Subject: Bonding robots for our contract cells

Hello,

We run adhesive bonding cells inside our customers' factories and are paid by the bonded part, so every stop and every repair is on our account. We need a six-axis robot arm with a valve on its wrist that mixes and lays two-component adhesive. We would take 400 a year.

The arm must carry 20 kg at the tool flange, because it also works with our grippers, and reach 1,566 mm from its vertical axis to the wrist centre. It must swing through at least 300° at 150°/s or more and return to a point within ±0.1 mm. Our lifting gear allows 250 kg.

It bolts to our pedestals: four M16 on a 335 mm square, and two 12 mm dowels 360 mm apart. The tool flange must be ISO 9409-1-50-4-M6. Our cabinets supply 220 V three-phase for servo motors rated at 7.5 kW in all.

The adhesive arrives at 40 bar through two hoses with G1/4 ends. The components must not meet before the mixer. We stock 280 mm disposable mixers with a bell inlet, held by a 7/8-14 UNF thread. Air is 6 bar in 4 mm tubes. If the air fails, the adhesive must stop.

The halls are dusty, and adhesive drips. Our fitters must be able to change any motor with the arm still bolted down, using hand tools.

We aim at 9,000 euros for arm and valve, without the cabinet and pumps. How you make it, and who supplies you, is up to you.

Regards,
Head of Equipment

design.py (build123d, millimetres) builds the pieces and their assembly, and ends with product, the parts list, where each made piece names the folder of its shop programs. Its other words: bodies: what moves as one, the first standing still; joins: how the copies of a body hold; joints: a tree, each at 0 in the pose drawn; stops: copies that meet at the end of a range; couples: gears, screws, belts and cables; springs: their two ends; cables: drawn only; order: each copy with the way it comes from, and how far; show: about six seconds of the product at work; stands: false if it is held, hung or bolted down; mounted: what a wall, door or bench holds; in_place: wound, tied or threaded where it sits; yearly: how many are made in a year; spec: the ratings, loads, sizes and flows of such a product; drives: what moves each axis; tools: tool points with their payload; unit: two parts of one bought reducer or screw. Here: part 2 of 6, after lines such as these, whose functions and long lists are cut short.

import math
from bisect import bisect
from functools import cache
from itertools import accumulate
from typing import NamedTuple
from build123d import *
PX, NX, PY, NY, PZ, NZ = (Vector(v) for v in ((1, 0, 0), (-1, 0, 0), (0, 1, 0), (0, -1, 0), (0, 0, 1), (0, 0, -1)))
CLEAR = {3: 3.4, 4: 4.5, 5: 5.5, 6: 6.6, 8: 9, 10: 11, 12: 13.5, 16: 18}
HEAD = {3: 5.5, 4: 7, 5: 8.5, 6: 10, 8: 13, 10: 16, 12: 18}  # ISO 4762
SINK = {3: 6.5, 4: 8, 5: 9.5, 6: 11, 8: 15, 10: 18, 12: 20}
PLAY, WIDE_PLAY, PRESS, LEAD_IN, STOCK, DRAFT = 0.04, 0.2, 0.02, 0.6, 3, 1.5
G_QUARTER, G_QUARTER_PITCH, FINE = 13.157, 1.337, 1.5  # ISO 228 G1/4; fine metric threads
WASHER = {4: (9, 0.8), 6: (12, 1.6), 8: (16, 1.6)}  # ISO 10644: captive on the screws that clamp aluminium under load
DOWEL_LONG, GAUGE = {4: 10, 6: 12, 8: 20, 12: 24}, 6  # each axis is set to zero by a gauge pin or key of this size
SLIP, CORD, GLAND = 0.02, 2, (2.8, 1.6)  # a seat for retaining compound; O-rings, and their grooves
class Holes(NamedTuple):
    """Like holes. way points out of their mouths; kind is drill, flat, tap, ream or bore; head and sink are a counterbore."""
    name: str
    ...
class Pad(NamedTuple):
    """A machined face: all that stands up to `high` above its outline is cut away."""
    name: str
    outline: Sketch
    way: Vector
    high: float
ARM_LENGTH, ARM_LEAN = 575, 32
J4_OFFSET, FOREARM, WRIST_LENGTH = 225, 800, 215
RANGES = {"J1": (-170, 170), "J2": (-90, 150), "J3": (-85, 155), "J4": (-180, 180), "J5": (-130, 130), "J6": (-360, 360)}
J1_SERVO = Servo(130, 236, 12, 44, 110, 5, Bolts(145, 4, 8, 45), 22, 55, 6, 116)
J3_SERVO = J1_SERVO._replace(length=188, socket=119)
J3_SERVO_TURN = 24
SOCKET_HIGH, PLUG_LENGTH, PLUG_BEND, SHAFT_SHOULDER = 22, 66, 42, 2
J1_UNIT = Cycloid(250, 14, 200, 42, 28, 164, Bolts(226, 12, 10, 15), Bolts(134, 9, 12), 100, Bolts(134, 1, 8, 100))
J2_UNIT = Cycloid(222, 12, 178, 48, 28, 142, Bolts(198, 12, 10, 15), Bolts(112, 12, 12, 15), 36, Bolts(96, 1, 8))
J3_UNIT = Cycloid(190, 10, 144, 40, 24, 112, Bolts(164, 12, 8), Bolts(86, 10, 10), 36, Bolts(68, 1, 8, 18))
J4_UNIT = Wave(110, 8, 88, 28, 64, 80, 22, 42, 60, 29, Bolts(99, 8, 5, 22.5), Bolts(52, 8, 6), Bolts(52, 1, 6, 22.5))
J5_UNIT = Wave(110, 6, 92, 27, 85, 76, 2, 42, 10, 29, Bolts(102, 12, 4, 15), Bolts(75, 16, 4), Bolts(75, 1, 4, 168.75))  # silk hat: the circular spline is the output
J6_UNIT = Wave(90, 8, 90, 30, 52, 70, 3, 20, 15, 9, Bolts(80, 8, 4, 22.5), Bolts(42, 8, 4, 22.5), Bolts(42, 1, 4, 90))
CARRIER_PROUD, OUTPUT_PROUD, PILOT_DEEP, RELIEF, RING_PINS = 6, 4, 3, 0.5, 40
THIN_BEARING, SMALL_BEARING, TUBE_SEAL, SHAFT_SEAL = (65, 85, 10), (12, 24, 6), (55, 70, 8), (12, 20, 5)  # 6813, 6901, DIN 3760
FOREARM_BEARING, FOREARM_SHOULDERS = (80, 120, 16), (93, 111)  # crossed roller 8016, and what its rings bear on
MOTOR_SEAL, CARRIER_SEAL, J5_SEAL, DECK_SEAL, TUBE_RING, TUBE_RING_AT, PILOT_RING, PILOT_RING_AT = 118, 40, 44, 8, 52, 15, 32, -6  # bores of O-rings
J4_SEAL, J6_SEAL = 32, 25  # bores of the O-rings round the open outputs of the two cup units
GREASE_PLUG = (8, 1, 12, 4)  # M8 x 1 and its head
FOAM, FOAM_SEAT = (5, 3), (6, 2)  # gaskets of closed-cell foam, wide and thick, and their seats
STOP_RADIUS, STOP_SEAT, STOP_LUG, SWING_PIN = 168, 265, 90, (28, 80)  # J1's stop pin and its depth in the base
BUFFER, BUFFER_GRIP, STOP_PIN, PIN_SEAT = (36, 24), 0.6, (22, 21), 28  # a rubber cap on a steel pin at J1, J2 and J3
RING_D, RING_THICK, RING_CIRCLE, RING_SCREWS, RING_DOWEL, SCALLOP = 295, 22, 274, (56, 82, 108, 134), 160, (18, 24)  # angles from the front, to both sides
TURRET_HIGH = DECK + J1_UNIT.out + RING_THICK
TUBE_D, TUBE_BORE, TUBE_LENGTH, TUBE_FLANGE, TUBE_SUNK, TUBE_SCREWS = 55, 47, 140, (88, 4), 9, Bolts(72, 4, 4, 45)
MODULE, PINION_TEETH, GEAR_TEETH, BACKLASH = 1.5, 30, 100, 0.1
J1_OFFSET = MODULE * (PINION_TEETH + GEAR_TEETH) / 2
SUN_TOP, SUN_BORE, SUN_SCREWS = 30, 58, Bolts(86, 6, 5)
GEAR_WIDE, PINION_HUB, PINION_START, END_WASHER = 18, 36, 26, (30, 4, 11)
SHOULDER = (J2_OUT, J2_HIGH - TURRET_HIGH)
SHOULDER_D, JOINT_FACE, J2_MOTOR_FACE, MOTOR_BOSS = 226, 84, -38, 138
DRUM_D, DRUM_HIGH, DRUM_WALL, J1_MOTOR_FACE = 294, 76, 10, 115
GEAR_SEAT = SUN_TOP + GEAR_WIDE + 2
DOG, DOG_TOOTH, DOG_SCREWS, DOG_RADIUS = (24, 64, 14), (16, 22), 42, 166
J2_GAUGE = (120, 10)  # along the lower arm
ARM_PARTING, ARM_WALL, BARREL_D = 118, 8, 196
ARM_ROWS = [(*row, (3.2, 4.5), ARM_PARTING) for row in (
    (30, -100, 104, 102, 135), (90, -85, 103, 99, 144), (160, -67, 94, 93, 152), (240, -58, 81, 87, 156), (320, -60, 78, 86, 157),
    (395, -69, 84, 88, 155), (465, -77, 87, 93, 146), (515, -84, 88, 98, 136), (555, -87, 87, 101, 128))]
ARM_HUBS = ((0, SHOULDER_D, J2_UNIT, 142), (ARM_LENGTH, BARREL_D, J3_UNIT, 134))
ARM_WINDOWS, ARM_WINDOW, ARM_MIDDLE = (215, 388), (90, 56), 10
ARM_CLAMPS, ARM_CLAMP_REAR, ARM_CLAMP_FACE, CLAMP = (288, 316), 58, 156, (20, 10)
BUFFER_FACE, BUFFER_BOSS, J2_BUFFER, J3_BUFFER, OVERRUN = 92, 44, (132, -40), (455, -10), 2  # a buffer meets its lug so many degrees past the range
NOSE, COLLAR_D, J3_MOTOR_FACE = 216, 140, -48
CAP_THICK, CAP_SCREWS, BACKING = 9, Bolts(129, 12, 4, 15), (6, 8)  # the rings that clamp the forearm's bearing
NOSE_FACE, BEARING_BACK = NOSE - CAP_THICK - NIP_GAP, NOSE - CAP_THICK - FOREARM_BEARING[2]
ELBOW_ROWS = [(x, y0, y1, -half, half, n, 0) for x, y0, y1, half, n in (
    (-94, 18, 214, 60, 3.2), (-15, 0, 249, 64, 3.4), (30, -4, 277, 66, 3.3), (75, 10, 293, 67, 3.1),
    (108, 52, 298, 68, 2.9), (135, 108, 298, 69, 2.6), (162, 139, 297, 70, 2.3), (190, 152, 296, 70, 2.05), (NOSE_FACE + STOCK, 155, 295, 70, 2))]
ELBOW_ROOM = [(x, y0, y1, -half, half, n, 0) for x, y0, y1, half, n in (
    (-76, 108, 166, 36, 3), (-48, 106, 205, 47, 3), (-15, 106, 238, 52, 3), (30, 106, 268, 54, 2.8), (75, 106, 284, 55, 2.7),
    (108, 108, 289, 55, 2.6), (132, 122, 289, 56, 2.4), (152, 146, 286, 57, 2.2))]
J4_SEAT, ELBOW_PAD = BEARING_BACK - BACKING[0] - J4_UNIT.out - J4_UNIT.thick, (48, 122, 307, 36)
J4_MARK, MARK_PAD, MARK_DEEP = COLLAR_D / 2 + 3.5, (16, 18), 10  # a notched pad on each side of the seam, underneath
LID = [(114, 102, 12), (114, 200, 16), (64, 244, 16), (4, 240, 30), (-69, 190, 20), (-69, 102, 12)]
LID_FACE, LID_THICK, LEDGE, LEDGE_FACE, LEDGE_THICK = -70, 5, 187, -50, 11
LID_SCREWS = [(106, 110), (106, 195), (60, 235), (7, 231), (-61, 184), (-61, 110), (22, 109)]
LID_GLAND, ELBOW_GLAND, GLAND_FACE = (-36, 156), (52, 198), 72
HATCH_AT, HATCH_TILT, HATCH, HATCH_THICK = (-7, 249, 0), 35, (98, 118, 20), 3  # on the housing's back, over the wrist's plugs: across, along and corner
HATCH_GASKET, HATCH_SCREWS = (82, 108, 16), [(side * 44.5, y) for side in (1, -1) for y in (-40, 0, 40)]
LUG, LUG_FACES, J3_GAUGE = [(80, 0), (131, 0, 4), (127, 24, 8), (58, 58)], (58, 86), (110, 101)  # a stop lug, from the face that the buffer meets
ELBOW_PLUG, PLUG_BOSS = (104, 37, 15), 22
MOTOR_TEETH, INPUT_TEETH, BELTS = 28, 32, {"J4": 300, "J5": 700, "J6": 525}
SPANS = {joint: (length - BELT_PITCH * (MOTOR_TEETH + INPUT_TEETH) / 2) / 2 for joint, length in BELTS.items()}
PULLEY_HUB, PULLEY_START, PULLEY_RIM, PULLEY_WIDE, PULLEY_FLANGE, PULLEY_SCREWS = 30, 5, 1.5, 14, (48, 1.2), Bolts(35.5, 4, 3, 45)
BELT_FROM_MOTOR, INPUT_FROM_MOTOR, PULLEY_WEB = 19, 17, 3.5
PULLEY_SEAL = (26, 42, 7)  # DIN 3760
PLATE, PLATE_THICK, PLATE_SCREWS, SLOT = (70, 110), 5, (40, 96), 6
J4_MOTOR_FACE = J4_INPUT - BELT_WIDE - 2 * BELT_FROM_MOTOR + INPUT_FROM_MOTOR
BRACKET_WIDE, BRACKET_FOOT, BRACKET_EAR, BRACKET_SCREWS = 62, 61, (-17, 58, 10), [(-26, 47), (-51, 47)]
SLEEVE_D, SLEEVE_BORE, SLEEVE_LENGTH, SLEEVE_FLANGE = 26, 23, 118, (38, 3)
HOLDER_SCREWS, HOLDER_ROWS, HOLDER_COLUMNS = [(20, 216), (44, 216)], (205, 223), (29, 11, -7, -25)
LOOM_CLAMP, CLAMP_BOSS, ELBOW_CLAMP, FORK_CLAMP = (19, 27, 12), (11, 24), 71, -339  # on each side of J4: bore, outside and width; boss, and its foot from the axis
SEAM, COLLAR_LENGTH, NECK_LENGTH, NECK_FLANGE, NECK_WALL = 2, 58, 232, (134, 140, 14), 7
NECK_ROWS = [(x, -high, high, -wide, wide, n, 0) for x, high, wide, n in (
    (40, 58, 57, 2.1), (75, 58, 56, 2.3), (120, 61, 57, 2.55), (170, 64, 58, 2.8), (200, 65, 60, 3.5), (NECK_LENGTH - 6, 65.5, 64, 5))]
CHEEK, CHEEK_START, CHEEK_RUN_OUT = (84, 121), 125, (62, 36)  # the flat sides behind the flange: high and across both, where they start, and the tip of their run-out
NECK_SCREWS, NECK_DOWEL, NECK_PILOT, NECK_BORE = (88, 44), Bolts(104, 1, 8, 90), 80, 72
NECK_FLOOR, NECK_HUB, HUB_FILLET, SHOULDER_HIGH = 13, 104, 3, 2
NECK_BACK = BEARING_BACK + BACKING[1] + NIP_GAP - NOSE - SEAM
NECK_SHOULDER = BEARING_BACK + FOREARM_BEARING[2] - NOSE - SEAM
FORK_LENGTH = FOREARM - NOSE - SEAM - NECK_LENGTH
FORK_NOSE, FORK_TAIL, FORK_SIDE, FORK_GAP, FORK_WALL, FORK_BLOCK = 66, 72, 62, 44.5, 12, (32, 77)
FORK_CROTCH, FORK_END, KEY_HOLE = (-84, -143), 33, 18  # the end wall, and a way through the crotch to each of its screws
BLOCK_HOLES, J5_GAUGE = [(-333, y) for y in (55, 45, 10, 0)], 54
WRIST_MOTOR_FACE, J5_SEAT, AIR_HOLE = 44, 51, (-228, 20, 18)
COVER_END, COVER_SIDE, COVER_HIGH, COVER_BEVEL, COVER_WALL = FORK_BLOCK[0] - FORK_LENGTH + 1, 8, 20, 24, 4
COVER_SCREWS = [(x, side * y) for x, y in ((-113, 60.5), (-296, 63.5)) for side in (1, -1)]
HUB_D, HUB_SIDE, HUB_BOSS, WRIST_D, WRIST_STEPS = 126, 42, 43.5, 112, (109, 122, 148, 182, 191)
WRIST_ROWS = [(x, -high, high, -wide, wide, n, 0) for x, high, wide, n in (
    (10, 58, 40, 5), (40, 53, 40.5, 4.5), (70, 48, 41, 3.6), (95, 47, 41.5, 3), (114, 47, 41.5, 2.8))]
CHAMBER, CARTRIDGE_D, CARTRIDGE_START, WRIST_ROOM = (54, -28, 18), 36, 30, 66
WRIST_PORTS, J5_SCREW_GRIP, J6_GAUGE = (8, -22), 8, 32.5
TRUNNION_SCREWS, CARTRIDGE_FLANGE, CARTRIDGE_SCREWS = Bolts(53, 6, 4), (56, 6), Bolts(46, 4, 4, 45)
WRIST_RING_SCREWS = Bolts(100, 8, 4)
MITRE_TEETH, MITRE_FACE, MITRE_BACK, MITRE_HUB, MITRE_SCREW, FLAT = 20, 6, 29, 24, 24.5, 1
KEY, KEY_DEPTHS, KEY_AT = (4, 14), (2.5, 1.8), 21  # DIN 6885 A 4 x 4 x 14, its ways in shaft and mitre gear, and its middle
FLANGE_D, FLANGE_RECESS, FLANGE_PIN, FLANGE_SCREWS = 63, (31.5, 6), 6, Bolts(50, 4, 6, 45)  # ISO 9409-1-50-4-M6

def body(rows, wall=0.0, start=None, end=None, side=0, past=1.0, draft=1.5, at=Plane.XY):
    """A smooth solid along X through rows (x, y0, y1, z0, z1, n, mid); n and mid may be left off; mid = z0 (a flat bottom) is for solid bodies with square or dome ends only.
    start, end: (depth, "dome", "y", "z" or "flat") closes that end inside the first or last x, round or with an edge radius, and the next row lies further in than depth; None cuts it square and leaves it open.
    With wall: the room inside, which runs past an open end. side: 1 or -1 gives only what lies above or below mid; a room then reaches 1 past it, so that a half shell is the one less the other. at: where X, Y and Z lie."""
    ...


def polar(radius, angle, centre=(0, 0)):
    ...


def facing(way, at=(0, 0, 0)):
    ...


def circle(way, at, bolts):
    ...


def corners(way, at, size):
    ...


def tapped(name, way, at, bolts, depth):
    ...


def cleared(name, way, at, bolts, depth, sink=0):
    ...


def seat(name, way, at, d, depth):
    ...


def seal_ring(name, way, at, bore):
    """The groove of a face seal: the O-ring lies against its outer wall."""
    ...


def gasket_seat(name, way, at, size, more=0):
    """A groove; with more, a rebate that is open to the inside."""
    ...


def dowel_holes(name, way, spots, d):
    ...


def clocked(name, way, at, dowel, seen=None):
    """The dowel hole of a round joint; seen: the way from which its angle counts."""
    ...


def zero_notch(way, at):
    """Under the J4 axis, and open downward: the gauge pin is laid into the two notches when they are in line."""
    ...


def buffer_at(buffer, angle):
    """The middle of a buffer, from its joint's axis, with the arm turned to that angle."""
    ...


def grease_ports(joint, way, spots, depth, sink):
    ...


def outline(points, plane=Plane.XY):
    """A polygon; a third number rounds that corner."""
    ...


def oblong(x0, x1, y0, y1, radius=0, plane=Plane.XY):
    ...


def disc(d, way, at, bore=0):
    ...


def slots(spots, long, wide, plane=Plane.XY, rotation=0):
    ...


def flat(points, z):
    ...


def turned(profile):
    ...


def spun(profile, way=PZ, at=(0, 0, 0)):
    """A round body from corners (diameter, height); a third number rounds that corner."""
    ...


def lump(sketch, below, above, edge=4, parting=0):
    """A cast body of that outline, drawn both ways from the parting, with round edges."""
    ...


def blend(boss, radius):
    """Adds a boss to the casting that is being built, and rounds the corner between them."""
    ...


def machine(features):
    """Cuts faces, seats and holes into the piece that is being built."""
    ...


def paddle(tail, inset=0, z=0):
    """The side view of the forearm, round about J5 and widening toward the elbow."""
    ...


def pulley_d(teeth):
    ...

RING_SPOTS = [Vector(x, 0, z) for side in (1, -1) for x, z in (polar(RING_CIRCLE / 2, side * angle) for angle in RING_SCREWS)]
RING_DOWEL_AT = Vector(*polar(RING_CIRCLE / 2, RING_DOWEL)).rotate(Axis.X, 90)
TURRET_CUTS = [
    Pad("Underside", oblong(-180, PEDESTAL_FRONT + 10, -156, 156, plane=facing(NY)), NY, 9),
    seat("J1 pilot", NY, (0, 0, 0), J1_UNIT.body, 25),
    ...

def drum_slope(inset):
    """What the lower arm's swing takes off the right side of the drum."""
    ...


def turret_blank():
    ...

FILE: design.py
@cache
def turret_rooms():
    """The grease rooms of J1 and of J2."""
    pilot, motor, roof = J1_UNIT.body - 2 * STOCK, J1_SERVO.pilot - 2 * STOCK, DRUM_HIGH - 14
    with BuildPart() as swing:
        add(spun([(0, -12), (pilot, -12), (pilot, 24, 4), (DRUM_D - 8 - 2 * DRUM_WALL, 24, 6), (DRUM_D - 16 - 2 * DRUM_WALL, roof - 5, 10),
                  (THIN_BEARING[1] + 24, roof, 5), (THIN_BEARING[1] + 20, GEAR_SEAT + 1, 2), (TUBE_SEAL[1] - 8, GEAR_SEAT + 1), (TUBE_SEAL[1] - 10, roof + 6), (0, roof + 6)], PY))
        extrude(drum_slope(DRUM_WALL), 400, mode=Mode.SUBTRACT)
        add(spun([(0, -14), (SHOULDER_D - 4, -14, 12), (SHOULDER_D + 20, 70), (SHOULDER_D + 20, 150), (0, 150)], PZ, (*SHOULDER, 0)), mode=Mode.SUBTRACT)
        add(spun([(0, 24), (motor - 30, 24, 6), (motor, 50, 10), (motor, J1_MOTOR_FACE + 14), (0, J1_MOTOR_FACE + 14)], PY, (-J1_OFFSET, 0, 0)))
        add([spun([(0, 0), (SCALLOP[0] + 16, 0), (SCALLOP[0] + 16, DRUM_HIGH), (0, DRUM_HIGH)], PY, spot) for spot in RING_SPOTS], mode=Mode.SUBTRACT)
    shoulder = spun([(0, J2_MOTOR_FACE - 12), (motor, J2_MOTOR_FACE - 12), (motor, J2_MOTOR_FACE + 12, 2), (motor + 16, J2_MOTOR_FACE + 20, 4), (motor + 16, 2, 8), (J2_UNIT.body + 24, 9, 6),
                     (J2_UNIT.body + 22, 26, 5), (J2_UNIT.body - 2 * STOCK, 36, 5), (J2_UNIT.body - 2 * STOCK, JOINT_FACE + 12), (0, JOINT_FACE + 12)], PZ, (*SHOULDER, 0))
    return [swing.part.solid(), shoulder]


def make_turret():
    with BuildPart() as turret:
        add(turret_blank())
        add(turret_rooms(), mode=Mode.SUBTRACT)
        machine(TURRET_CUTS)
    return turret.part


# Lower arm
def hub_cuts(joint, x, d, unit, outer):
    skirt, face = JOINT_FACE + unit.thick + 1, JOINT_FACE + unit.out
    return [
        Pad(f"{joint} skirt", disc(d + 4, NZ, (x, 0, skirt), d - 40), NZ, 10),
        seat(f"{joint} screw room", NZ, (x, 0, skirt), unit.case_screws.d + HEAD[unit.case_screws.m] + 3, face - PILOT_DEEP - skirt),
        seat(f"{joint} pilot", NZ, (x, 0, face - PILOT_DEEP), unit.carrier, PILOT_DEEP),
        seal_ring(f"{joint} seal", NZ, (x, 0, face), CARRIER_SEAL),
        Pad(f"{joint} relief", disc(CARRIER_SEAL, NZ, (x, 0, face + RELIEF)), NZ, RELIEF),
        clocked(f"{joint} dowel", NZ, (x, 0, face), unit.dowel, PZ),
        cleared(f"{joint} carrier screws", PZ, (x, 0, outer + 6), unit.out_screws, outer - face + 8, unit.out_screws.m + 7),
    ]


J3_EAR = polar(J3_GAUGE[0], J3_GAUGE[1] - 90, (ARM_LENGTH, 0))
ARM_CUTS = [
    *hub_cuts("J2", *ARM_HUBS[0]),
    *hub_cuts("J3", *ARM_HUBS[1]),
    Holes("Clamp screws", "tap", PZ, [Vector(x, ARM_CLAMP_REAR, ARM_CLAMP_FACE + 4) for x in ARM_CLAMPS], 6, 21, CLAMP[0] + 2, 4),
    *[Pad("Buffer seat", disc(BUFFER_BOSS + 6, NZ, (*at, BUFFER_FACE)), NZ, STOCK + 3) for at in (J2_BUFFER, J3_BUFFER)],
    Holes("Stop pins", "ream", NZ, [Vector(*at, BUFFER_FACE) for at in (J2_BUFFER, J3_BUFFER)], STOP_PIN[0], PIN_SEAT + 1),
    Holes("J2 zero", "ream", PZ, [Vector(*J2_GAUGE, 150)], GAUGE, 58),
    Holes("J3 zero", "ream", PZ, [Vector(*J3_EAR, ARM_PARTING + 4)], GAUGE, 30),
]


@cache
def arm_blank():
    with BuildPart() as blank:
        add(body(ARM_ROWS))
        for x, d, unit, outer in ARM_HUBS:
            skirt = JOINT_FACE + unit.thick + 1 - STOCK
            blend(spun([(0, skirt), (d - 1.2, skirt), (d, ARM_PARTING), (d - 1, outer - 9, 8), (d - 44, outer, 30), (0, outer)], PZ, (x, 0, 0)), 8)
        for at in (J2_BUFFER, J3_BUFFER):
            add(spun([(0, BUFFER_FACE - STOCK), (BUFFER_BOSS, BUFFER_FACE - STOCK, 2), (BUFFER_BOSS + 3, ARM_PARTING - 4), (0, ARM_PARTING - 4)], PZ, (*at, 0)))
        blend(lump(oblong(ARM_CLAMPS[0] - 16, ARM_CLAMPS[1] + 16, ARM_CLAMP_REAR - 14, ARM_CLAMP_REAR + 14, 13), 128, ARM_CLAMP_FACE + 2.5, 2, 128), 3)
        add(lump(oblong(J3_EAR[0] - 24, J3_EAR[0] + 10, J3_EAR[1] - 10, J3_EAR[1] + 10, 9), 96, ARM_PARTING + 4, 2, ARM_PARTING))
        for x, d, unit, outer in ARM_HUBS:
            room, floor = unit.case_screws.d + HEAD[unit.case_screws.m] - 2, JOINT_FACE + unit.out - PILOT_DEEP - STOCK
            add(spun([(0, 80), (room + 1, 80), (room - 1, floor, 3), (0, floor)], PZ, (x, 0, 0)), mode=Mode.SUBTRACT)
    return blank.part


@cache
def arm_room():
    with BuildPart() as room:
        add(body([(140, -72, 96, 95, 150, *ARM_ROWS[0][5:]), *[(x + 12 * (x == 160), *rest) for x, *rest in ARM_ROWS[2:-3]], (457, -76, 86, 92, 147, *ARM_ROWS[0][5:])],
                 ARM_WALL, start=(22, "flat"), end=(22, "flat")))
        with Locations(*[(*at, 0) for at in (J2_BUFFER, J3_BUFFER)]):
            add(spun([(0, 80), (BUFFER_BOSS, 80), (BUFFER_BOSS - 2, 160), (0, 160)]), mode=Mode.SUBTRACT)
        with BuildSketch(Plane.XY.offset(ARM_PARTING + 10)):
            with Locations(*[(x, ARM_MIDDLE) for x in ARM_WINDOWS]):
                SlotOverall(*ARM_WINDOW)
        extrude(amount=60, taper=2)
    return room.part


def make_lower_arm():
    with BuildPart() as arm:
        add(arm_blank())
        add(arm_room(), mode=Mode.SUBTRACT)
        machine(ARM_CUTS)
    return arm.part


# Elbow housing
J3_MOTOR_AT, J4_MOTOR_AT = (0, 0, J3_MOTOR_FACE), (J4_MOTOR_FACE, J4_OFFSET - SPANS["J4"], 0)
LEDGE_ENDS = (J4_MOTOR_FACE - BRACKET_FOOT - 7, J4_MOTOR_FACE + PLATE_THICK + 4)
HATCH_WAY = PY.rotate(Axis.Z, HATCH_TILT)
HATCH_PLANE = facing(HATCH_WAY, HATCH_AT)


def hatch_window(rise):
    across, long, corner = (size - k * FOAM_SEAT[0] for size, k in zip(HATCH_GASKET, (2, 2, 1)))
    return oblong(-across / 2, across / 2, -long / 2, long / 2, corner, HATCH_PLANE.offset(rise))


def lid_outline(z, inset=0):
    with BuildSketch(Plane.XY.offset(z)) as sketch:
        add(outline(LID))
        if inset:
            offset(amount=-inset)
    return sketch.sketch


def cored_window(z):
    """It lays open the J4 motor with its plugs and its belt."""
    rear, front = LEDGE_ENDS
    return outline([(102, 115, 5), (102, LEDGE, 6), (front, 213, 3), (front, LEDGE, 4), (rear, LEDGE, 6), (rear, 222, 4), (-55, 184, 10), (-55, 115, 14)], Plane.XY.offset(z))


def stop_lug(side, root):
    """The front one for side 1, the rear one for -1."""
    end = RANGES["J3"][side < 0] - side * OVERRUN
    middle = buffer_at((J3_BUFFER[0] - ARM_LENGTH, J3_BUFFER[1]), 90 - end)
    lug, = lump(outline([(u, v + BUFFER[0] / 2, *radius) for u, v, *radius in LUG]), root, LUG_FACES[1], 2, root)
    return (lug if side > 0 else lug.mirror(Plane.XZ)).rotate(Axis.Z, math.degrees(math.atan2(middle.Y, middle.X)))


ELBOW_CUTS = [
    Pad("J3 face", disc(BARREL_D + 4, PZ, (0, 0, JOINT_FACE), J3_UNIT.body - 20), PZ, 6),
    seat("J3 pilot", PZ, (0, 0, JOINT_FACE), J3_UNIT.body, J3_UNIT.back + 3),
    tapped("J3 case screws", PZ, (0, 0, JOINT_FACE), J3_UNIT.case_screws, 20),
    Pad("Conduit face", disc(62, PZ, (*ELBOW_GLAND, GLAND_FACE)), PZ, 5),
    Holes("Conduit thread", "tap", PZ, [Vector(*ELBOW_GLAND, GLAND_FACE)], 36, 24, pitch=FINE),
    Pad("Lid face", lid_outline(LID_FACE, -5), NZ, 5),
    Pad("Ledge", outline([(LEDGE_ENDS[0] + 6.9, 166, 7), (LEDGE_ENDS[1] + 6, 166, 7), (LEDGE_ENDS[1] + 6, 210, 7), (56, 226, 12), (LEDGE_ENDS[0] + 6.9, 223, 7)], Plane.XY.offset(LEDGE_FACE)), NZ, LEDGE_FACE - LID_FACE + 1),
    Pad("J3 motor face", disc(BARREL_D - 2, NZ, J3_MOTOR_AT, J3_SERVO.pilot - 20), NZ, 22),
    seat("J3 motor pilot", NZ, J3_MOTOR_AT, J3_SERVO.pilot, 26),
    tapped("J3 motor screws", NZ, J3_MOTOR_AT, J3_SERVO.screws._replace(phase=45 + J3_SERVO_TURN), 16),
    seal_ring("J3 motor seal", NZ, J3_MOTOR_AT, MOTOR_SEAL),
    Holes("Lid screws", "tap", NZ, [Vector(*at, LID_FACE) for at in LID_SCREWS], 4, 8.5),
    Holes("Bracket screws", "tap", NZ, [Vector(J4_MOTOR_AT[0] + x, J4_MOTOR_AT[1] + y, LEDGE_FACE) for x, y in BRACKET_SCREWS], 6, 14),
    Holes("Holder screws", "drill", NZ, flat(HOLDER_SCREWS, LEDGE_FACE), CLEAR[4], LEDGE_THICK + 1),
    Pad("Hatch face", oblong(-HATCH[0] / 2 - 12, HATCH[0] / 2 + 12, -HATCH[1] / 2 - 2, HATCH[1] / 2 + 2, 11, HATCH_PLANE), HATCH_WAY, 8),
    gasket_seat("Hatch gasket", HATCH_WAY, HATCH_AT, HATCH_GASKET, 2),
    Holes("Hatch screws", "tap", HATCH_WAY, [HATCH_PLANE.from_local_coords(at) for at in HATCH_SCREWS], 4, 9.5),
    Pad("Nose", disc(COLLAR_D + 18, PX, (NOSE_FACE, J4_OFFSET, 0), J4_UNIT.flange - 20), PX, 5),
    seat("Bearing seat", PX, (NOSE_FACE, J4_OFFSET, 0), FOREARM_BEARING[1] + SLIP, NOSE_FACE - BEARING_BACK),
    seat("J4 room", PX, (BEARING_BACK, J4_OFFSET, 0), J4_UNIT.flange + 2, BEARING_BACK - J4_SEAT),
    tapped("Cap screws", PX, (NOSE_FACE, J4_OFFSET, 0), CAP_SCREWS, 12),
    zero_notch(PX, (NOSE_FACE, J4_OFFSET, 0)),
    seat("J4 pilot", PX, (J4_SEAT, J4_OFFSET, 0), J4_UNIT.cover, J4_UNIT.back + 1),
    tapped("J4 case screws", PX, (J4_SEAT, J4_OFFSET, 0), J4_UNIT.case_screws, 11),
    Holes("Accessory thread", "tap", PY, [Vector(ELBOW_PAD[1] - 20, ELBOW_PAD[2] + 1, -18)], 8, 16, 16, 3),
    grease_ports("J3", PX, [Vector(ELBOW_PLUG)], 30, 2),
    grease_ports("J3", NZ, [Vector(*polar(78, 180 - J3_SERVO_TURN), J3_MOTOR_FACE)], 30, GREASE_PLUG[3]),
    Holes("J3 zero", "ream", PZ, [Vector(*polar(*J3_GAUGE), LUG_FACES[1])], GAUGE, 12),
]


@cache
def elbow_blank():
    x0, x1, top, half = ELBOW_PAD
    with BuildPart() as blank:
        add(body(ELBOW_ROWS, start=(40, "dome")))
        blend(spun([(0, J3_MOTOR_FACE - STOCK), (BARREL_D - 2, J3_MOTOR_FACE - STOCK, 8), (BARREL_D, 0), (BARREL_D - 3.4, JOINT_FACE + STOCK), (0, JOINT_FACE + STOCK)]), 8)
        blend(lump(lid_outline(0, -2), LID_FACE - STOCK, 0, 0), 4)
        add(lump(oblong(x0, x1, top - 50, top, 6), -half, half, 3))
        rim = [HATCH_PLANE.from_local_coords((0, side * (HATCH[1] / 2 + 1.5), rise)) for side, rise in ((-1, -45), (1, -45), (1, STOCK + 1.5), (-1, STOCK + 1.5))]
        corners_ = Solid.extrude(oblong(-HATCH[0] / 2 - 0.5, HATCH[0] / 2 + 0.5, -HATCH[1] / 2 - 2, HATCH[1] / 2 + 2, HATCH[2] + 2, HATCH_PLANE.offset(10)).face(), HATCH_WAY * -60)
        add([half & corners_ for half in lump(outline([(p.X, p.Y) for p in rim]), -HATCH[0] / 2 - 2, HATCH[0] / 2 + 2, 0)])
        add(spun([(0, -20), (PLUG_BOSS + 6, -20), (PLUG_BOSS, 0, 2), (0, 0)], PX, ELBOW_PLUG))
        blend(spun([(0, 30), (56, 30), (52, GLAND_FACE + STOCK), (0, GLAND_FACE + STOCK)], PZ, (*ELBOW_GLAND, 0)), 4)
        add([stop_lug(1, LUG_FACES[0]), stop_lug(-1, 40)])
        wide, long = MARK_PAD
        add(lump(oblong(NOSE_FACE - long, NOSE_FACE + STOCK, J4_OFFSET - J4_MARK - 1.5, J4_OFFSET - 64, 3), -wide / 2, wide / 2, 2))
    return blank.part


@cache
def elbow_rooms():
    """The dry room of the J4 drive, and the grease room of J3."""
    pilot, motor = J3_UNIT.body - 2 * STOCK, J3_SERVO.pilot - 2 * STOCK
    with BuildPart() as dry:
        add(body(ELBOW_ROOM, start=(14, "flat"), end=(10, "flat")))
        extrude(oblong(*LEDGE_ENDS, LEDGE + 1, 240, 8, Plane.XY.offset(LEDGE_FACE + LEDGE_THICK)), -40, mode=Mode.SUBTRACT)
        add(spun([(0, J4_SEAT - 18), (COLLAR_D - 6, J4_SEAT - 18), (COLLAR_D - 6, NOSE), (0, NOSE)], PX, (0, J4_OFFSET, 0)), mode=Mode.SUBTRACT)
        extrude(cored_window(-20), LID_FACE + 8)
        extrude(hatch_window(-30), 40)
        add(spun([(0, 120), (J4_UNIT.cover - 6, 120), (J4_UNIT.cover - 6, J4_SEAT + STOCK), (J4_UNIT.flange - 4, J4_SEAT + STOCK, 3), (J4_UNIT.flange - 4, NOSE_FACE + 12), (0, NOSE_FACE + 12)], PX, (0, J4_OFFSET, 0)))
    grease = spun([(0, J3_MOTOR_FACE - 30), (motor, J3_MOTOR_FACE - 30), (motor, J3_MOTOR_FACE + 22, 4), (BARREL_D - 22, J3_MOTOR_FACE + 26, 8), (BARREL_D - 22, 30, 8),
                   (pilot, 44, 6), (pilot, JOINT_FACE + 12), (0, JOINT_FACE + 12)])
    return [dry.part.solid(), grease]


def make_elbow_housing():
    with BuildPart() as elbow:
        add(elbow_blank())
        add(elbow_rooms(), mode=Mode.SUBTRACT)
        machine(ELBOW_CUTS)
    return elbow.part


# Neck
JOURNAL = FOREARM_BEARING[0] - SLIP
NECK_CUTS = [
    Pad("Hub face", disc(NECK_HUB + 20, NX, (NECK_BACK, 0, 0)), NX, 6),
    Pad("Journal", disc(NECK_HUB + 20, NX, (NECK_SHOULDER, 0, 0), JOURNAL), NX, 20),
    Pad("Shoulder", disc(NECK_HUB + 20, NX, (NECK_SHOULDER + SHOULDER_HIGH, 0, 0), FOREARM_SHOULDERS[0]), NX, 20),
    seat("Sleeve seat", NX, (NECK_BACK, 0, 0), *SLEEVE_FLANGE),
    cleared("J4 output screws", NX, (NECK_BACK, 0, 0), J4_UNIT.out_screws, NECK_FLOOR - NECK_BACK + 5),
    clocked("J4 dowel", NX, (NECK_BACK, 0, 0), J4_UNIT.dowel, PX),
    zero_notch(NX, (0, 0, 0)),
    Pad("Spigot face", disc(NECK_PILOT + 8, PX, (NECK_LENGTH + PILOT_DEEP, 0, 0), NECK_PILOT - 40), PX, 6),
    Pad("Fork face", Sketch() + oblong(-74, 74, -76, 76, plane=facing(PX, (NECK_LENGTH, 0, 0))) - disc(NECK_PILOT - PLAY, PX, (NECK_LENGTH, 0, 0)), PX, 9),
    Holes("Screw seats", "flat", PX, circle(PX, (NECK_FLOOR + 6, 0, 0), J4_UNIT.out_screws), 18, 6),
    Holes("Fork screws", "tap", PX, corners(PX, (NECK_LENGTH, 0, 0), NECK_SCREWS), 8, 18),
    clocked("Fork dowel", PX, (NECK_LENGTH, 0, 0), NECK_DOWEL),
]


@cache
def neck_blank():
    (high, wide, thick), (tip, narrow), half = NECK_FLANGE, CHEEK_RUN_OUT, CHEEK[1] / 2
    with BuildPart() as cheeks:
        add(lump(oblong(tip + 1, NECK_LENGTH - 4, -CHEEK[0] / 2, CHEEK[0] / 2, 10), -half, half, 5))
        for side in (1, -1):
            past = side * (2 * half - narrow)
            extrude(outline([(tip, side * narrow), (2 * CHEEK_START - tip, past), (tip, past)], Plane.XZ), CHEEK[0], both=True, mode=Mode.SUBTRACT)
    with BuildPart() as blank:
        add(body(NECK_ROWS))
        blend(spun([(0, NECK_BACK - STOCK), (JOURNAL + 6, NECK_BACK - STOCK), (JOURNAL + 7, NECK_SHOULDER - 4), (NECK_HUB + 6, NECK_SHOULDER - STOCK), (NECK_HUB + 7, -STOCK), (COLLAR_D, -STOCK),
                    (COLLAR_D - 2, COLLAR_LENGTH - 10, 16), (COLLAR_D - 36, COLLAR_LENGTH + 8), (0, COLLAR_LENGTH + 8)], PX), 12)
        add(lump(oblong(NECK_LENGTH - thick - 1, NECK_LENGTH + PILOT_DEEP + STOCK + 1, -high / 2 - 1, high / 2 + 1, 8), -wide / 2, wide / 2, 5))
        add(cheeks.part)
        add(lump(oblong(-STOCK, MARK_PAD[1], -J4_MARK - 1.5, -64, 3), -MARK_PAD[0] / 2, MARK_PAD[0] / 2, 2))
    return blank.part


@cache
def neck_room():
    """Its floor is a thick plate, through which the forearm's moment runs from the wall into the journal."""
    floor, inside = NECK_FLOOR + STOCK, 112 - 2 * NECK_WALL
    return spun([(0, NECK_BACK - 20), (SLEEVE_D + 2, NECK_BACK - 20), (SLEEVE_D + 2, floor, 3), (inside - 6, floor, 10), (inside + 2, 50, 30), (inside + 4, NECK_LENGTH - 50, 20),
                 (NECK_BORE, NECK_LENGTH - 26, 12), (NECK_BORE, NECK_LENGTH + 16), (0, NECK_LENGTH + 16)], PX)


def make_neck():
    with BuildPart() as neck:
        add(neck_blank())
        add(neck_room(), mode=Mode.SUBTRACT)
        add(spun([(NECK_HUB, -20), (NECK_HUB, 0, HUB_FILLET), (COLLAR_D + 20, 0), (COLLAR_D + 20, -20)], PX), mode=Mode.SUBTRACT)
        machine(NECK_CUTS)
    return neck.part


# Fork
J5_MOTOR_AT, J6_MOTOR_AT = (-SPANS["J5"], 0, WRIST_MOTOR_FACE), (-SPANS["J6"], 0, -WRIST_MOTOR_FACE)

FORK_CUTS = [
    *[Pad("Cover face", oblong(COVER_END - 1, FORK_NOSE + 6, -90, 90, plane=facing(way, way * FORK_SIDE)), way, FORK_BLOCK[1] - FORK_SIDE + 1) for way in (PZ, NZ)],
    *[Pad("Motor ledges", oblong(-39.5, 39.5, -57, 57, 7.5, facing(way, at)), way, FORK_SIDE - WRIST_MOTOR_FACE) for way, at in ((PZ, J5_MOTOR_AT), (NZ, J6_MOTOR_AT))],
    *[Holes("Plate screws", "tap", way, corners(way, at, PLATE_SCREWS), 5, 15) for way, at in ((PZ, J5_MOTOR_AT), (NZ, J6_MOTOR_AT))],
    *[Holes("Cover screws", "tap", way, [Vector(*at) + way * FORK_SIDE for at in COVER_SCREWS], 4, 11) for way in (PZ, NZ)],
    seat("J5 room", PZ, (0, 0, FORK_SIDE), J5_UNIT.flange + 2, FORK_SIDE - J5_SEAT),
    seat("J5 pilot", PZ, (0, 0, J5_SEAT), J5_UNIT.body, J5_SEAT - FORK_GAP + 1),
    tapped("J5 case screws", PZ, (0, 0, J5_SEAT), J5_UNIT.case_screws, J5_SEAT - FORK_GAP + 2),
    seat("Bearing seat", NZ, (0, 0, -FORK_SIDE), THIN_BEARING[1] + SLIP, FORK_SIDE - FORK_GAP + 1),
    Pad("Neck face", oblong(-FORK_TAIL - 4, FORK_TAIL + 4, -FORK_BLOCK[1] - 4, FORK_BLOCK[1] + 4, plane=facing(NX, (-FORK_LENGTH, 0, 0))), NX, 6),
    seat("Neck pilot", NX, (-FORK_LENGTH, 0, 0), NECK_PILOT, PILOT_DEEP + 1),
    Holes("Neck screws", "drill", NX, corners(NX, (-FORK_LENGTH, 0, 0), NECK_SCREWS), CLEAR[8], FORK_END + 3),
    Pad("Screw seats", disc(math.hypot(*NECK_SCREWS) + 18, PX, (FORK_END - FORK_LENGTH, 0, 0)), PX, 4),
    Holes("Key holes", "flat", PX, corners(PX, (FORK_CROTCH[0] - 18, 0, 0), NECK_SCREWS), KEY_HOLE, 42),
    clocked("Neck dowel", NX, (-FORK_LENGTH, 0, 0), NECK_DOWEL, PX),
    *[Holes("Accessory threads", "tap", way, [Vector(*at) + way * FORK_BLOCK[1] for at in BLOCK_HOLES], 4, 8) for way in (PZ, NZ)],
    Holes("J5 zero", "ream", NZ, [Vector(0, J5_GAUGE, -FORK_SIDE)], GAUGE, FORK_SIDE - FORK_GAP + 2),
    Holes("Clamp screw", "drill", PY, [Vector(FORK_CLAMP, FORK_TAIL + 2, 0)], CLEAR[6], FORK_TAIL + 4 - NECK_BORE / 2, SINK[6], 8),
    Holes("Air tube hole", "drill", PY, [Vector(AIR_HOLE[0], FORK_TAIL, AIR_HOLE[1])], AIR_HOLE[2], 18),
]


@cache
def fork_blank():
    long, half = FORK_BLOCK
    with BuildPart() as blank:
        add(lump(paddle(long / 2 - FORK_LENGTH, -0.8), -FORK_SIDE - STOCK, FORK_SIDE + STOCK, 0))
        blend(lump(oblong(-FORK_LENGTH - STOCK - 2, COVER_END + 5, -FORK_TAIL - 2, FORK_TAIL + 2, 10), -half, half, 7), 3)
    return blank.part


def fork_window(more=0):
    (tip, root), inner = FORK_CROTCH, FORK_TAIL - FORK_WALL - 1 + more
    return outline([(COVER_END + 2 - more, -inner, 8), (root - 3, 2 - inner, 10), (tip - 12 + more, 0, 10), (root - 3, inner - 2, 10), (COVER_END + 2 - more, inner, 8)])


@cache
def fork_rooms():
    """The motor room, and the gap in which the wrist swings."""
    (tip, root), far = FORK_CROTCH, FORK_SIDE + 25
    with BuildPart() as motors:
        extrude(fork_window(), far, both=True)
        for way, at in ((PZ, J5_MOTOR_AT), (NZ, J6_MOTOR_AT)):
            for side in (1, -1):
                extrude(oblong(-32, 32, side * 55 - 15, side * 55 + 15, 6, facing(way, Vector(at) + way * STOCK)), -14, mode=Mode.SUBTRACT)
        add([spun([(0, 0), (KEY_HOLE + 9, 0, 3), (KEY_HOLE + 10, 40), (0, 40)], PX, at) for at in corners(PX, (root + 1, 0, 0), NECK_SCREWS)], mode=Mode.SUBTRACT)
        add(spun([(0, -FORK_LENGTH - 14), (NECK_BORE, -FORK_LENGTH - 14), (NECK_BORE, COVER_END + 6), (0, COVER_END + 6)], PX))
    with BuildPart() as gap:
        extrude(outline([(root - 17, -90), (FORK_NOSE + 14, -90), (FORK_NOSE + 14, 90), (root - 17, 90), (tip + 6, 0, 16)]), FORK_GAP, both=True)
        for side in (1, -1):  # room for the wrist's rings at the ends of its swing
            add(spun([(0, WRIST_STEPS[0] - 8), (WRIST_D - 8, WRIST_STEPS[0] - 8), (WRIST_D + 5, WRIST_STEPS[0] - 2), (WRIST_D + 5, WRIST_STEPS[2]), (0, WRIST_STEPS[2])], Vector(*polar(1, side * RANGES["J5"][1]))))
        add(spun([(0, -far), (THIN_BEARING[1] - 8, -far), (THIN_BEARING[1] - 6, 0), (THIN_BEARING[1] - 8, far), (0, far)]))
    return [motors.part.solid(), gap.part.solid()]


def make_fork():
    with BuildPart() as fork:
        add(fork_blank())
        add(fork_rooms(), mode=Mode.SUBTRACT)
        machine(FORK_CUTS)
    return fork.part


# Side cover
COVER_CUTS = [
    Pad("Rim", paddle(COVER_END - 4, -4), NZ, 4),
    Holes("Cover screws", "drill", PZ, [Vector(*at, COVER_HIGH) for at in COVER_SCREWS], CLEAR[4], COVER_HIGH + 1, SINK[4], COVER_HIGH - 6),
]


@cache
def cover_outside():
    with BuildPart() as outside:
        loft([paddle(COVER_END, 0.6, -2), paddle(COVER_END + 0.5, 2, COVER_SIDE), paddle(COVER_END + 2, COVER_BEVEL, COVER_HIGH)], ruled=True)
    return outside.part


@cache
def cover_hollow():
    wall, top = COVER_WALL, COVER_HIGH
    with BuildPart() as hollow:
        loft([paddle(COVER_END + wall, wall + 3, -3), paddle(COVER_END + wall + 0.6, wall + 4, COVER_SIDE - 2), paddle(COVER_END + wall + 3, COVER_BEVEL + 2, top - wall)], ruled=True)
        with Locations(*COVER_SCREWS):
            add(spun([(0, -4), (14, -4), (16, top), (0, top)]), mode=Mode.SUBTRACT)
    return hollow.part


def make_side_cover():
    with BuildPart() as cover:
        add(cover_outside())
        add(cover_hollow(), mode=Mode.SUBTRACT)
        machine(COVER_CUTS)
    return cover.part


# Wrist body
J5_OUTPUT = J5_SEAT - J5_UNIT.out
J5_SCREWS = [p for p in circle(PZ, (0, 0, 0), J5_UNIT.out_screws) if abs(p.Y) > (CARTRIDGE_D / 2 if p.X > 0 else 1)]  # all that clear the cartridge and the grease ports
WRIST_CUTS = [
    Pad("Reducer side", disc(HUB_D + 6, PZ, (0, 0, HUB_SIDE), J5_UNIT.body - 20), PZ, 5),
    seat("J5 room", PZ, (0, 0, HUB_SIDE), J5_UNIT.body + 6, HUB_SIDE - J5_OUTPUT - PILOT_DEEP),
    seat("J5 pilot", PZ, (0, 0, J5_OUTPUT + PILOT_DEEP), J5_UNIT.output, PILOT_DEEP),
    seat("Way for the boring head", PZ, (0, 0, J5_OUTPUT), CARTRIDGE_D + 1, J5_OUTPUT - CHAMBER[2] + 2),
    Holes("J5 output screws", "drill", PZ, [p + PZ * J5_OUTPUT for p in J5_SCREWS], CLEAR[4], J5_SCREW_GRIP + 1),
    clocked("J5 dowel", PZ, (0, 0, J5_OUTPUT), J5_UNIT.dowel, NZ),
    seal_ring("J5 seal", PZ, (0, 0, J5_OUTPUT), J5_SEAL),
    grease_ports("Mitre", NX, [Vector(-HUB_D / 2, 0, z) for z in WRIST_PORTS], (HUB_D - CHAMBER[0]) / 2 + 2, 6),
    Holes("J5 zero", "ream", NZ, [Vector(0, J5_GAUGE, -HUB_SIDE)], GAUGE, 10),
    Pad("Trunnion face", disc(THIN_BEARING[0] + 10, NZ, (0, 0, -HUB_BOSS)), NZ, 4),
    Pad("Trunnion side", disc(HUB_D + 6, NZ, (0, 0, -HUB_SIDE), THIN_BEARING[0] + 5), NZ, 5),
    seat("Trunnion pilot", NZ, (0, 0, -HUB_BOSS), CARTRIDGE_D, HUB_BOSS + CHAMBER[1] + 2),
    Holes("Key holes", "flat", NZ, [p + NZ * HUB_BOSS for p in J5_SCREWS], WASHER[4][0] + 1, HUB_BOSS + J5_OUTPUT - J5_SCREW_GRIP),
    tapped("Trunnion screws", NZ, (0, 0, -HUB_BOSS), TRUNNION_SCREWS, 10),
    Pad("Ring face", disc(WRIST_D + 6, PX, (WRIST_STEPS[1], 0, 0)), PX, 5),
    seat("Cartridge pilot", PX, (WRIST_STEPS[1], 0, 0), CARTRIDGE_D, WRIST_STEPS[1] - CARTRIDGE_START + 10),
    tapped("Cartridge screws", PX, (WRIST_STEPS[1], 0, 0), CARTRIDGE_SCREWS, 10),
    tapped("Ring screws", PX, (WRIST_STEPS[1], 0, 0), WRIST_RING_SCREWS, 9),
]


@cache
def wrist_blank():
    side, (start, end, *_) = HUB_BOSS + 2, WRIST_STEPS
    with BuildPart() as blank:
        add(body(WRIST_ROWS))
        add(spun([(0, -side), (HUB_D - 2, -side), (HUB_D, 0), (HUB_D - 2, side), (J5_UNIT.body - 1, side), (J5_UNIT.body - 3, J5_OUTPUT + 6, 3), (0, J5_OUTPUT + 6)]))
        add(spun([(0, start - 4), (WRIST_D - 36, start - 4), (WRIST_D, start, 2), (WRIST_D, end + 2.5), (0, end + 2.5)], PX))
        add(spun([(0, J5_OUTPUT + 6), (J5_UNIT.body - 3, J5_OUTPUT + 6, 3), (J5_UNIT.body - 1, side), (0, side)]), mode=Mode.SUBTRACT)
    return blank.part


@cache
def wrist_room():
    (d, low, high), neck = CHAMBER, CARTRIDGE_D - 5
    with BuildPart() as room:
        add(spun([(0, -HUB_BOSS - 12), (neck, -HUB_BOSS - 12), (neck, low, 2), (d, low, 3), (d, high, 3), (0, high)]))
        add(spun([(0, 20), (neck - 1, 20), (neck - 1, 52, 3), (WRIST_ROOM, 56, 8), (WRIST_ROOM, 100, 8), (neck, 106, 3), (neck, WRIST_STEPS[1] + 12), (0, WRIST_STEPS[1] + 12)], PX))
    return room.part


def make_wrist_body():
    with BuildPart() as wrist:
        add(wrist_blank())
        add(wrist_room(), mode=Mode.SUBTRACT)
        machine(WRIST_CUTS)
    return wrist.part


# Turned pieces: their sections as (diameter, z, chamfer), and the holes that follow
def turned_piece(profile, features=()):
    with BuildPart() as piece:
        revolve(turned(profile), Axis.Z)
        machine(features)
    return piece.part


CABLE_TUBE = [(TUBE_BORE, 0, 1), (TUBE_FLANGE[0] - WIDE_PLAY, 0, 0.5), (TUBE_FLANGE[0] - WIDE_PLAY, TUBE_FLANGE[1], 0.5), (TUBE_D, TUBE_FLANGE[1]), (TUBE_D, TUBE_LENGTH, 1.2), (TUBE_BORE, TUBE_LENGTH, 1.2)]
TUBE_GROOVE = (TUBE_RING + 0.2, TUBE_RING_AT - GLAND[0] / 2, TUBE_RING_AT + GLAND[0] / 2)
CABLE_TUBE_CUTS = [cleared("Screw holes", NZ, (0, 0, 0), TUBE_SCREWS, TUBE_FLANGE[1] + 0.5)]
SWING_RING = [(J1_UNIT.body, 0, 0.8), (RING_D, 0, 1), (RING_D, RING_THICK, 1), (J1_UNIT.body, RING_THICK, 0.8)]
SWING_RING_CUTS = [cleared("Case screws", PZ, (0, 0, RING_THICK), J1_UNIT.case_screws, RING_THICK + 1, 11),
                   Holes("Turret screws", "tap", PZ, [Vector(-p.Z, -p.X, RING_THICK) for p in RING_SPOTS], 8, RING_THICK - 2),
                   dowel_holes("Turret dowel", PZ, [Vector(-RING_DOWEL_AT.Z, -RING_DOWEL_AT.X, RING_THICK)], 8)]
GEAR_TOP, GEAR_SHOULDER, GEAR_JOURNAL = GEAR_WIDE - PILOT_DEEP, GEAR_SEAT - SUN_TOP, THIN_BEARING[0] + PRESS
CENTRE_GEAR = [(SUN_BORE, 0, 0.5), (J1_UNIT.input, 0), (J1_UNIT.input, -PILOT_DEEP, 0.5), (MODULE * (GEAR_TEETH + 2), -PILOT_DEEP), (MODULE * (GEAR_TEETH + 2), GEAR_TOP), (THIN_BEARING[0] + 5, GEAR_TOP),
               (THIN_BEARING[0] + 5, GEAR_SHOULDER), (GEAR_JOURNAL, GEAR_SHOULDER), (GEAR_JOURNAL, GEAR_SHOULDER + THIN_BEARING[2] - 0.5, 0.6), (SUN_BORE, GEAR_SHOULDER + THIN_BEARING[2] - 0.5, 0.5)]
CENTRE_GEAR_CUTS = [cleared("Sun screws", PZ, (0, 0, GEAR_TOP), SUN_SCREWS, GEAR_TOP + 1, 6)]
PINION_WIDE, PINION_LONG = GEAR_WIDE + 3, J1_MOTOR_FACE - PINION_START - J1_SERVO.spigot - SHAFT_SHOULDER
PINION = [(END_WASHER[0] + 0.5, 0, 0.5), (MODULE * (PINION_TEETH + 2), 0), (MODULE * (PINION_TEETH + 2), PINION_WIDE), (PINION_HUB, PINION_WIDE), (PINION_HUB, PINION_LONG, 0.8),
          (J1_SERVO.shaft, PINION_LONG, 0.6), (J1_SERVO.shaft, END_WASHER[2]), (END_WASHER[0] + 0.5, END_WASHER[2])]
END_WASHER_SECTION = [(CLEAR[6], 0), (END_WASHER[0], 0, 0.4), (END_WASHER[0], END_WASHER[1], 0.4), (CLEAR[6], END_WASHER[1])]
STOP_PIN_SECTION = [(0, -PIN_SEAT), (STOP_PIN[0] + 2 * PRESS, -PIN_SEAT, 1), (STOP_PIN[0] + 2 * PRESS, STOP_PIN[1], 1), (0, STOP_PIN[1])]
SWING_PIN_FREE = TURRET_HIGH - DOG[2] - 1 - BUFFER[1] - STOP_SEAT  # soft steel: it bends at 29 kN, takes up J1's 600 J in 20 mm, and is then changed; at 50 kN the lug bears 220 MPa
SWING_PIN_SECTION = [(0, -SWING_PIN[1]), (SWING_PIN[0] - PLAY, -SWING_PIN[1], 1), (SWING_PIN[0] - PLAY, SWING_PIN_FREE, 0.5), (STOP_PIN[0] + 2 * PRESS, SWING_PIN_FREE),
                     (STOP_PIN[0] + 2 * PRESS, SWING_PIN_FREE + STOP_PIN[1], 1), (0, SWING_PIN_FREE + STOP_PIN[1])]
SLEEVE = [(SLEEVE_BORE, -SLEEVE_FLANGE[1], 0.8), (SLEEVE_FLANGE[0] - WIDE_PLAY, -SLEEVE_FLANGE[1], 0.4), (SLEEVE_FLANGE[0] - WIDE_PLAY, 0), (SLEEVE_D - PLAY, 0), (SLEEVE_D - PLAY, SLEEVE_LENGTH - 2),
          (SLEEVE_D - 1.2, SLEEVE_LENGTH), (SLEEVE_BORE, SLEEVE_LENGTH, 0.4)]  # its end leads into the lip seal
BEARING_CAP = [(FOREARM_SHOULDERS[1], 0, 0.4), (COLLAR_D, 0, 0.3), (COLLAR_D, CAP_THICK, 0.3), (FOREARM_SHOULDERS[1], CAP_THICK, 0.5)]
BEARING_CAP_CUTS = [cleared("Screw holes", PZ, (0, 0, CAP_THICK), CAP_SCREWS, CAP_THICK + 1, 4.2)]
BACKING_RING = [(SLEEVE_D, 0, 0.4), (J4_UNIT.output, 0), (J4_UNIT.output, -PILOT_DEEP, 0.5), (FOREARM_SHOULDERS[0], -PILOT_DEEP, 0.5), (FOREARM_SHOULDERS[0], BACKING[0], 0.3), (JOURNAL, BACKING[0]),
                (JOURNAL, sum(BACKING), 0.4), (SLEEVE_D, sum(BACKING), 0.4)]
BACKING_RING_CUTS = [cleared("Screw holes", NZ, (0, 0, 0), J4_UNIT.out_screws, sum(BACKING) + 0.3), seal_ring("J4 seal", NZ, (0, 0, 0), J4_SEAL),
                     Holes("Dowel hole", "ream", NZ, circle(PZ, (0, 0, 0), J4_UNIT.dowel), J4_UNIT.dowel.m, sum(BACKING) + 1.5)]
INPUT_PULLEY = [(J5_UNIT.input, 0), (J5_UNIT.input, -PULLEY_RIM, 0.3), (J5_UNIT.input + 2.4, -PULLEY_RIM), (J5_UNIT.input + 2.4, 0), (pulley_d(INPUT_TEETH), 0), (pulley_d(INPUT_TEETH), PULLEY_WIDE),
                (PULLEY_SEAL[1], PULLEY_WIDE, 0.5), (PULLEY_SEAL[1], PULLEY_WEB), (J5_UNIT.bore, PULLEY_WEB, 0.3), (J5_UNIT.bore, 0)]
INPUT_PULLEY_CUTS = [cleared("Screw holes", PZ, (0, 0, PULLEY_WEB), PULLEY_SCREWS, PULLEY_WEB + 0.2)]
TRUNNION_IN, TRUNNION_OUT = CARTRIDGE_START - HUB_BOSS, THIN_BEARING[2] + 2.5


def bearing_bores(start, end):
    """The inside of a cartridge, from its far end back: a seat for a 6901 at each end, and for a shaft seal behind the one at the gear."""
    _, outer, wide = SMALL_BEARING
    fit, (_, seal, deep), way = outer + SLIP, SHAFT_SEAL, SHAFT_SEAL[1] - 3
    return [(fit, end, 0.4), (fit, end - wide), (seal, end - wide), (seal, end - wide - 1), (way, end - wide - 1), (way, start + wide + 1 + deep), (seal, start + wide + 1 + deep), (seal, start + wide, 0.4),
            (fit, start + wide), (fit, start, 0.4)]


PILOT_GROOVE = (CARTRIDGE_D - 2 * GLAND[1], PILOT_RING_AT - GLAND[0] / 2, PILOT_RING_AT + GLAND[0] / 2)
TRUNNION = [(CARTRIDGE_D - PLAY, TRUNNION_IN, 0.6), (CARTRIDGE_D - PLAY, 0), (THIN_BEARING[0] - SLIP, 0, 0.6), (THIN_BEARING[0] - SLIP, THIN_BEARING[2]), (THIN_BEARING[0] + 5, THIN_BEARING[2]),
            (THIN_BEARING[0] + 5, TRUNNION_OUT, 0.4), *bearing_bores(TRUNNION_IN, TRUNNION_OUT)]
TRUNNION_CUTS = [cleared("Screw holes", PZ, (0, 0, TRUNNION_OUT), TRUNNION_SCREWS, TRUNNION_OUT + 0.5, 4.5)]
CARTRIDGE_IN = CARTRIDGE_START - WRIST_STEPS[1]
CARTRIDGE = [(CARTRIDGE_D - PLAY, CARTRIDGE_IN, 0.6), (CARTRIDGE_D - PLAY, 0), (CARTRIDGE_FLANGE[0] - PLAY, 0, 0.3), (CARTRIDGE_FLANGE[0] - PLAY, CARTRIDGE_FLANGE[1], 0.6), *bearing_bores(CARTRIDGE_IN, CARTRIDGE_FLANGE[1])]
CARTRIDGE_CUTS = [cleared("Screw holes", PZ, (0, 0, CARTRIDGE_FLANGE[1]), CARTRIDGE_SCREWS, CARTRIDGE_FLANGE[1] + 0.5)]
SHAFT_D, SHAFT_COLLAR, SHAFT_TIP = SMALL_BEARING[0] - SLIP, 15.5, 12
CROSS_END, CROSS_COLLAR = WRIST_MOTOR_FACE + INPUT_FROM_MOTOR, HUB_BOSS + TRUNNION_OUT
CROSS_SHAFT = [(0, SHAFT_TIP), (SHAFT_D, SHAFT_TIP, 0.6), (SHAFT_D, CROSS_COLLAR), (SHAFT_COLLAR, CROSS_COLLAR), (SHAFT_COLLAR, CROSS_COLLAR + 0.6), (J5_UNIT.input - PLAY, CROSS_COLLAR + 0.6),
               (J5_UNIT.input - PLAY, CROSS_END, 0.3), (0, CROSS_END)]
KEY_FLOOR = SMALL_BEARING[0] / 2 - KEY_DEPTHS[0]
KEY_SEAT = Pad("Key seat", slots([(0, KEY_AT)], KEY[1], KEY[0], facing(PX, PX * KEY_FLOOR), 90), PX, KEY_DEPTHS[0])
CROSS_SHAFT_CUTS = [KEY_SEAT, tapped("Pulley screws", PZ, (0, 0, CROSS_END), PULLEY_SCREWS, 6)]
J6_FACE = WRIST_STEPS[2] + J6_UNIT.thick
DRIVE_COLLAR, DRIVE_STEP, DRIVE_END = WRIST_STEPS[1] + CARTRIDGE_FLANGE[1], J6_FACE - J6_UNIT.tail, J6_FACE + 6.5
DRIVE_SHAFT = [(0, SHAFT_TIP), (SHAFT_D, SHAFT_TIP, 0.6), (SHAFT_D, DRIVE_COLLAR), (SHAFT_COLLAR, DRIVE_COLLAR), (SHAFT_COLLAR, DRIVE_STEP, 0.4), (J6_UNIT.bore - PLAY, DRIVE_STEP),
               (J6_UNIT.bore - PLAY, DRIVE_END, 0.6), (0, DRIVE_END)]
DRIVE_SHAFT_CUTS = [KEY_SEAT, Pad("Reducer flat", oblong(-6, 6, DRIVE_STEP + 0.5, DRIVE_END + 1, plane=facing(PX, (J6_UNIT.bore / 2 - FLAT, 0, 0))), PX, 2),
                    Holes("End screw", "tap", PZ, [PZ * DRIVE_END], 4, 8)]
# The wrist ring shuts the input side of J6's grease room: both its faces lie on flange sealant
RING_LONG = WRIST_STEPS[2] - WRIST_STEPS[1]
WRIST_RING = [(CARTRIDGE_FLANGE[0], 0, 0.6), (WRIST_D, 0, 0.5), (WRIST_D, RING_LONG, 0.8), (J6_UNIT.cover, RING_LONG, 0.5), (J6_UNIT.cover, RING_LONG - J6_UNIT.back - 0.5), (CARTRIDGE_FLANGE[0], RING_LONG - J6_UNIT.back - 0.5)]
WRIST_RING_CUTS = [cleared("Ring screws", PZ, (0, 0, RING_LONG), WRIST_RING_SCREWS, RING_LONG + 1, 13), tapped("Reducer screws", PZ, (0, 0, RING_LONG), J6_UNIT.case_screws, 10)]
CLAMP_THICK = WRIST_STEPS[4] - WRIST_STEPS[3]
CLAMP_RING = [(FLANGE_D + 1, 0, 0.4), (J6_UNIT.flange, 0, 0.4), (J6_UNIT.flange, CLAMP_THICK, 0.8), (FLANGE_D + 1, CLAMP_THICK, 0.4)]
CLAMP_RING_CUTS = [cleared("Screw holes", PZ, (0, 0, CLAMP_THICK), J6_UNIT.case_screws, CLAMP_THICK + 1), Holes("J6 zero", "flat", PZ, [Vector(-J6_GAUGE, 0, CLAMP_THICK)], GAUGE, CLAMP_THICK + 0.5)]
FLANGE_LONG = WRIST_LENGTH - J6_FACE - J6_UNIT.out
TOOL_FLANGE = [(0, 0), (J6_UNIT.output, 0), (J6_UNIT.output, -PILOT_DEEP, 0.5), (FLANGE_D, -PILOT_DEEP, 0.5), (FLANGE_D, FLANGE_LONG, 0.8), (FLANGE_RECESS[0], FLANGE_LONG, 0.4),
               (FLANGE_RECESS[0], FLANGE_LONG - FLANGE_RECESS[1]), (0, FLANGE_LONG - FLANGE_RECESS[1])]
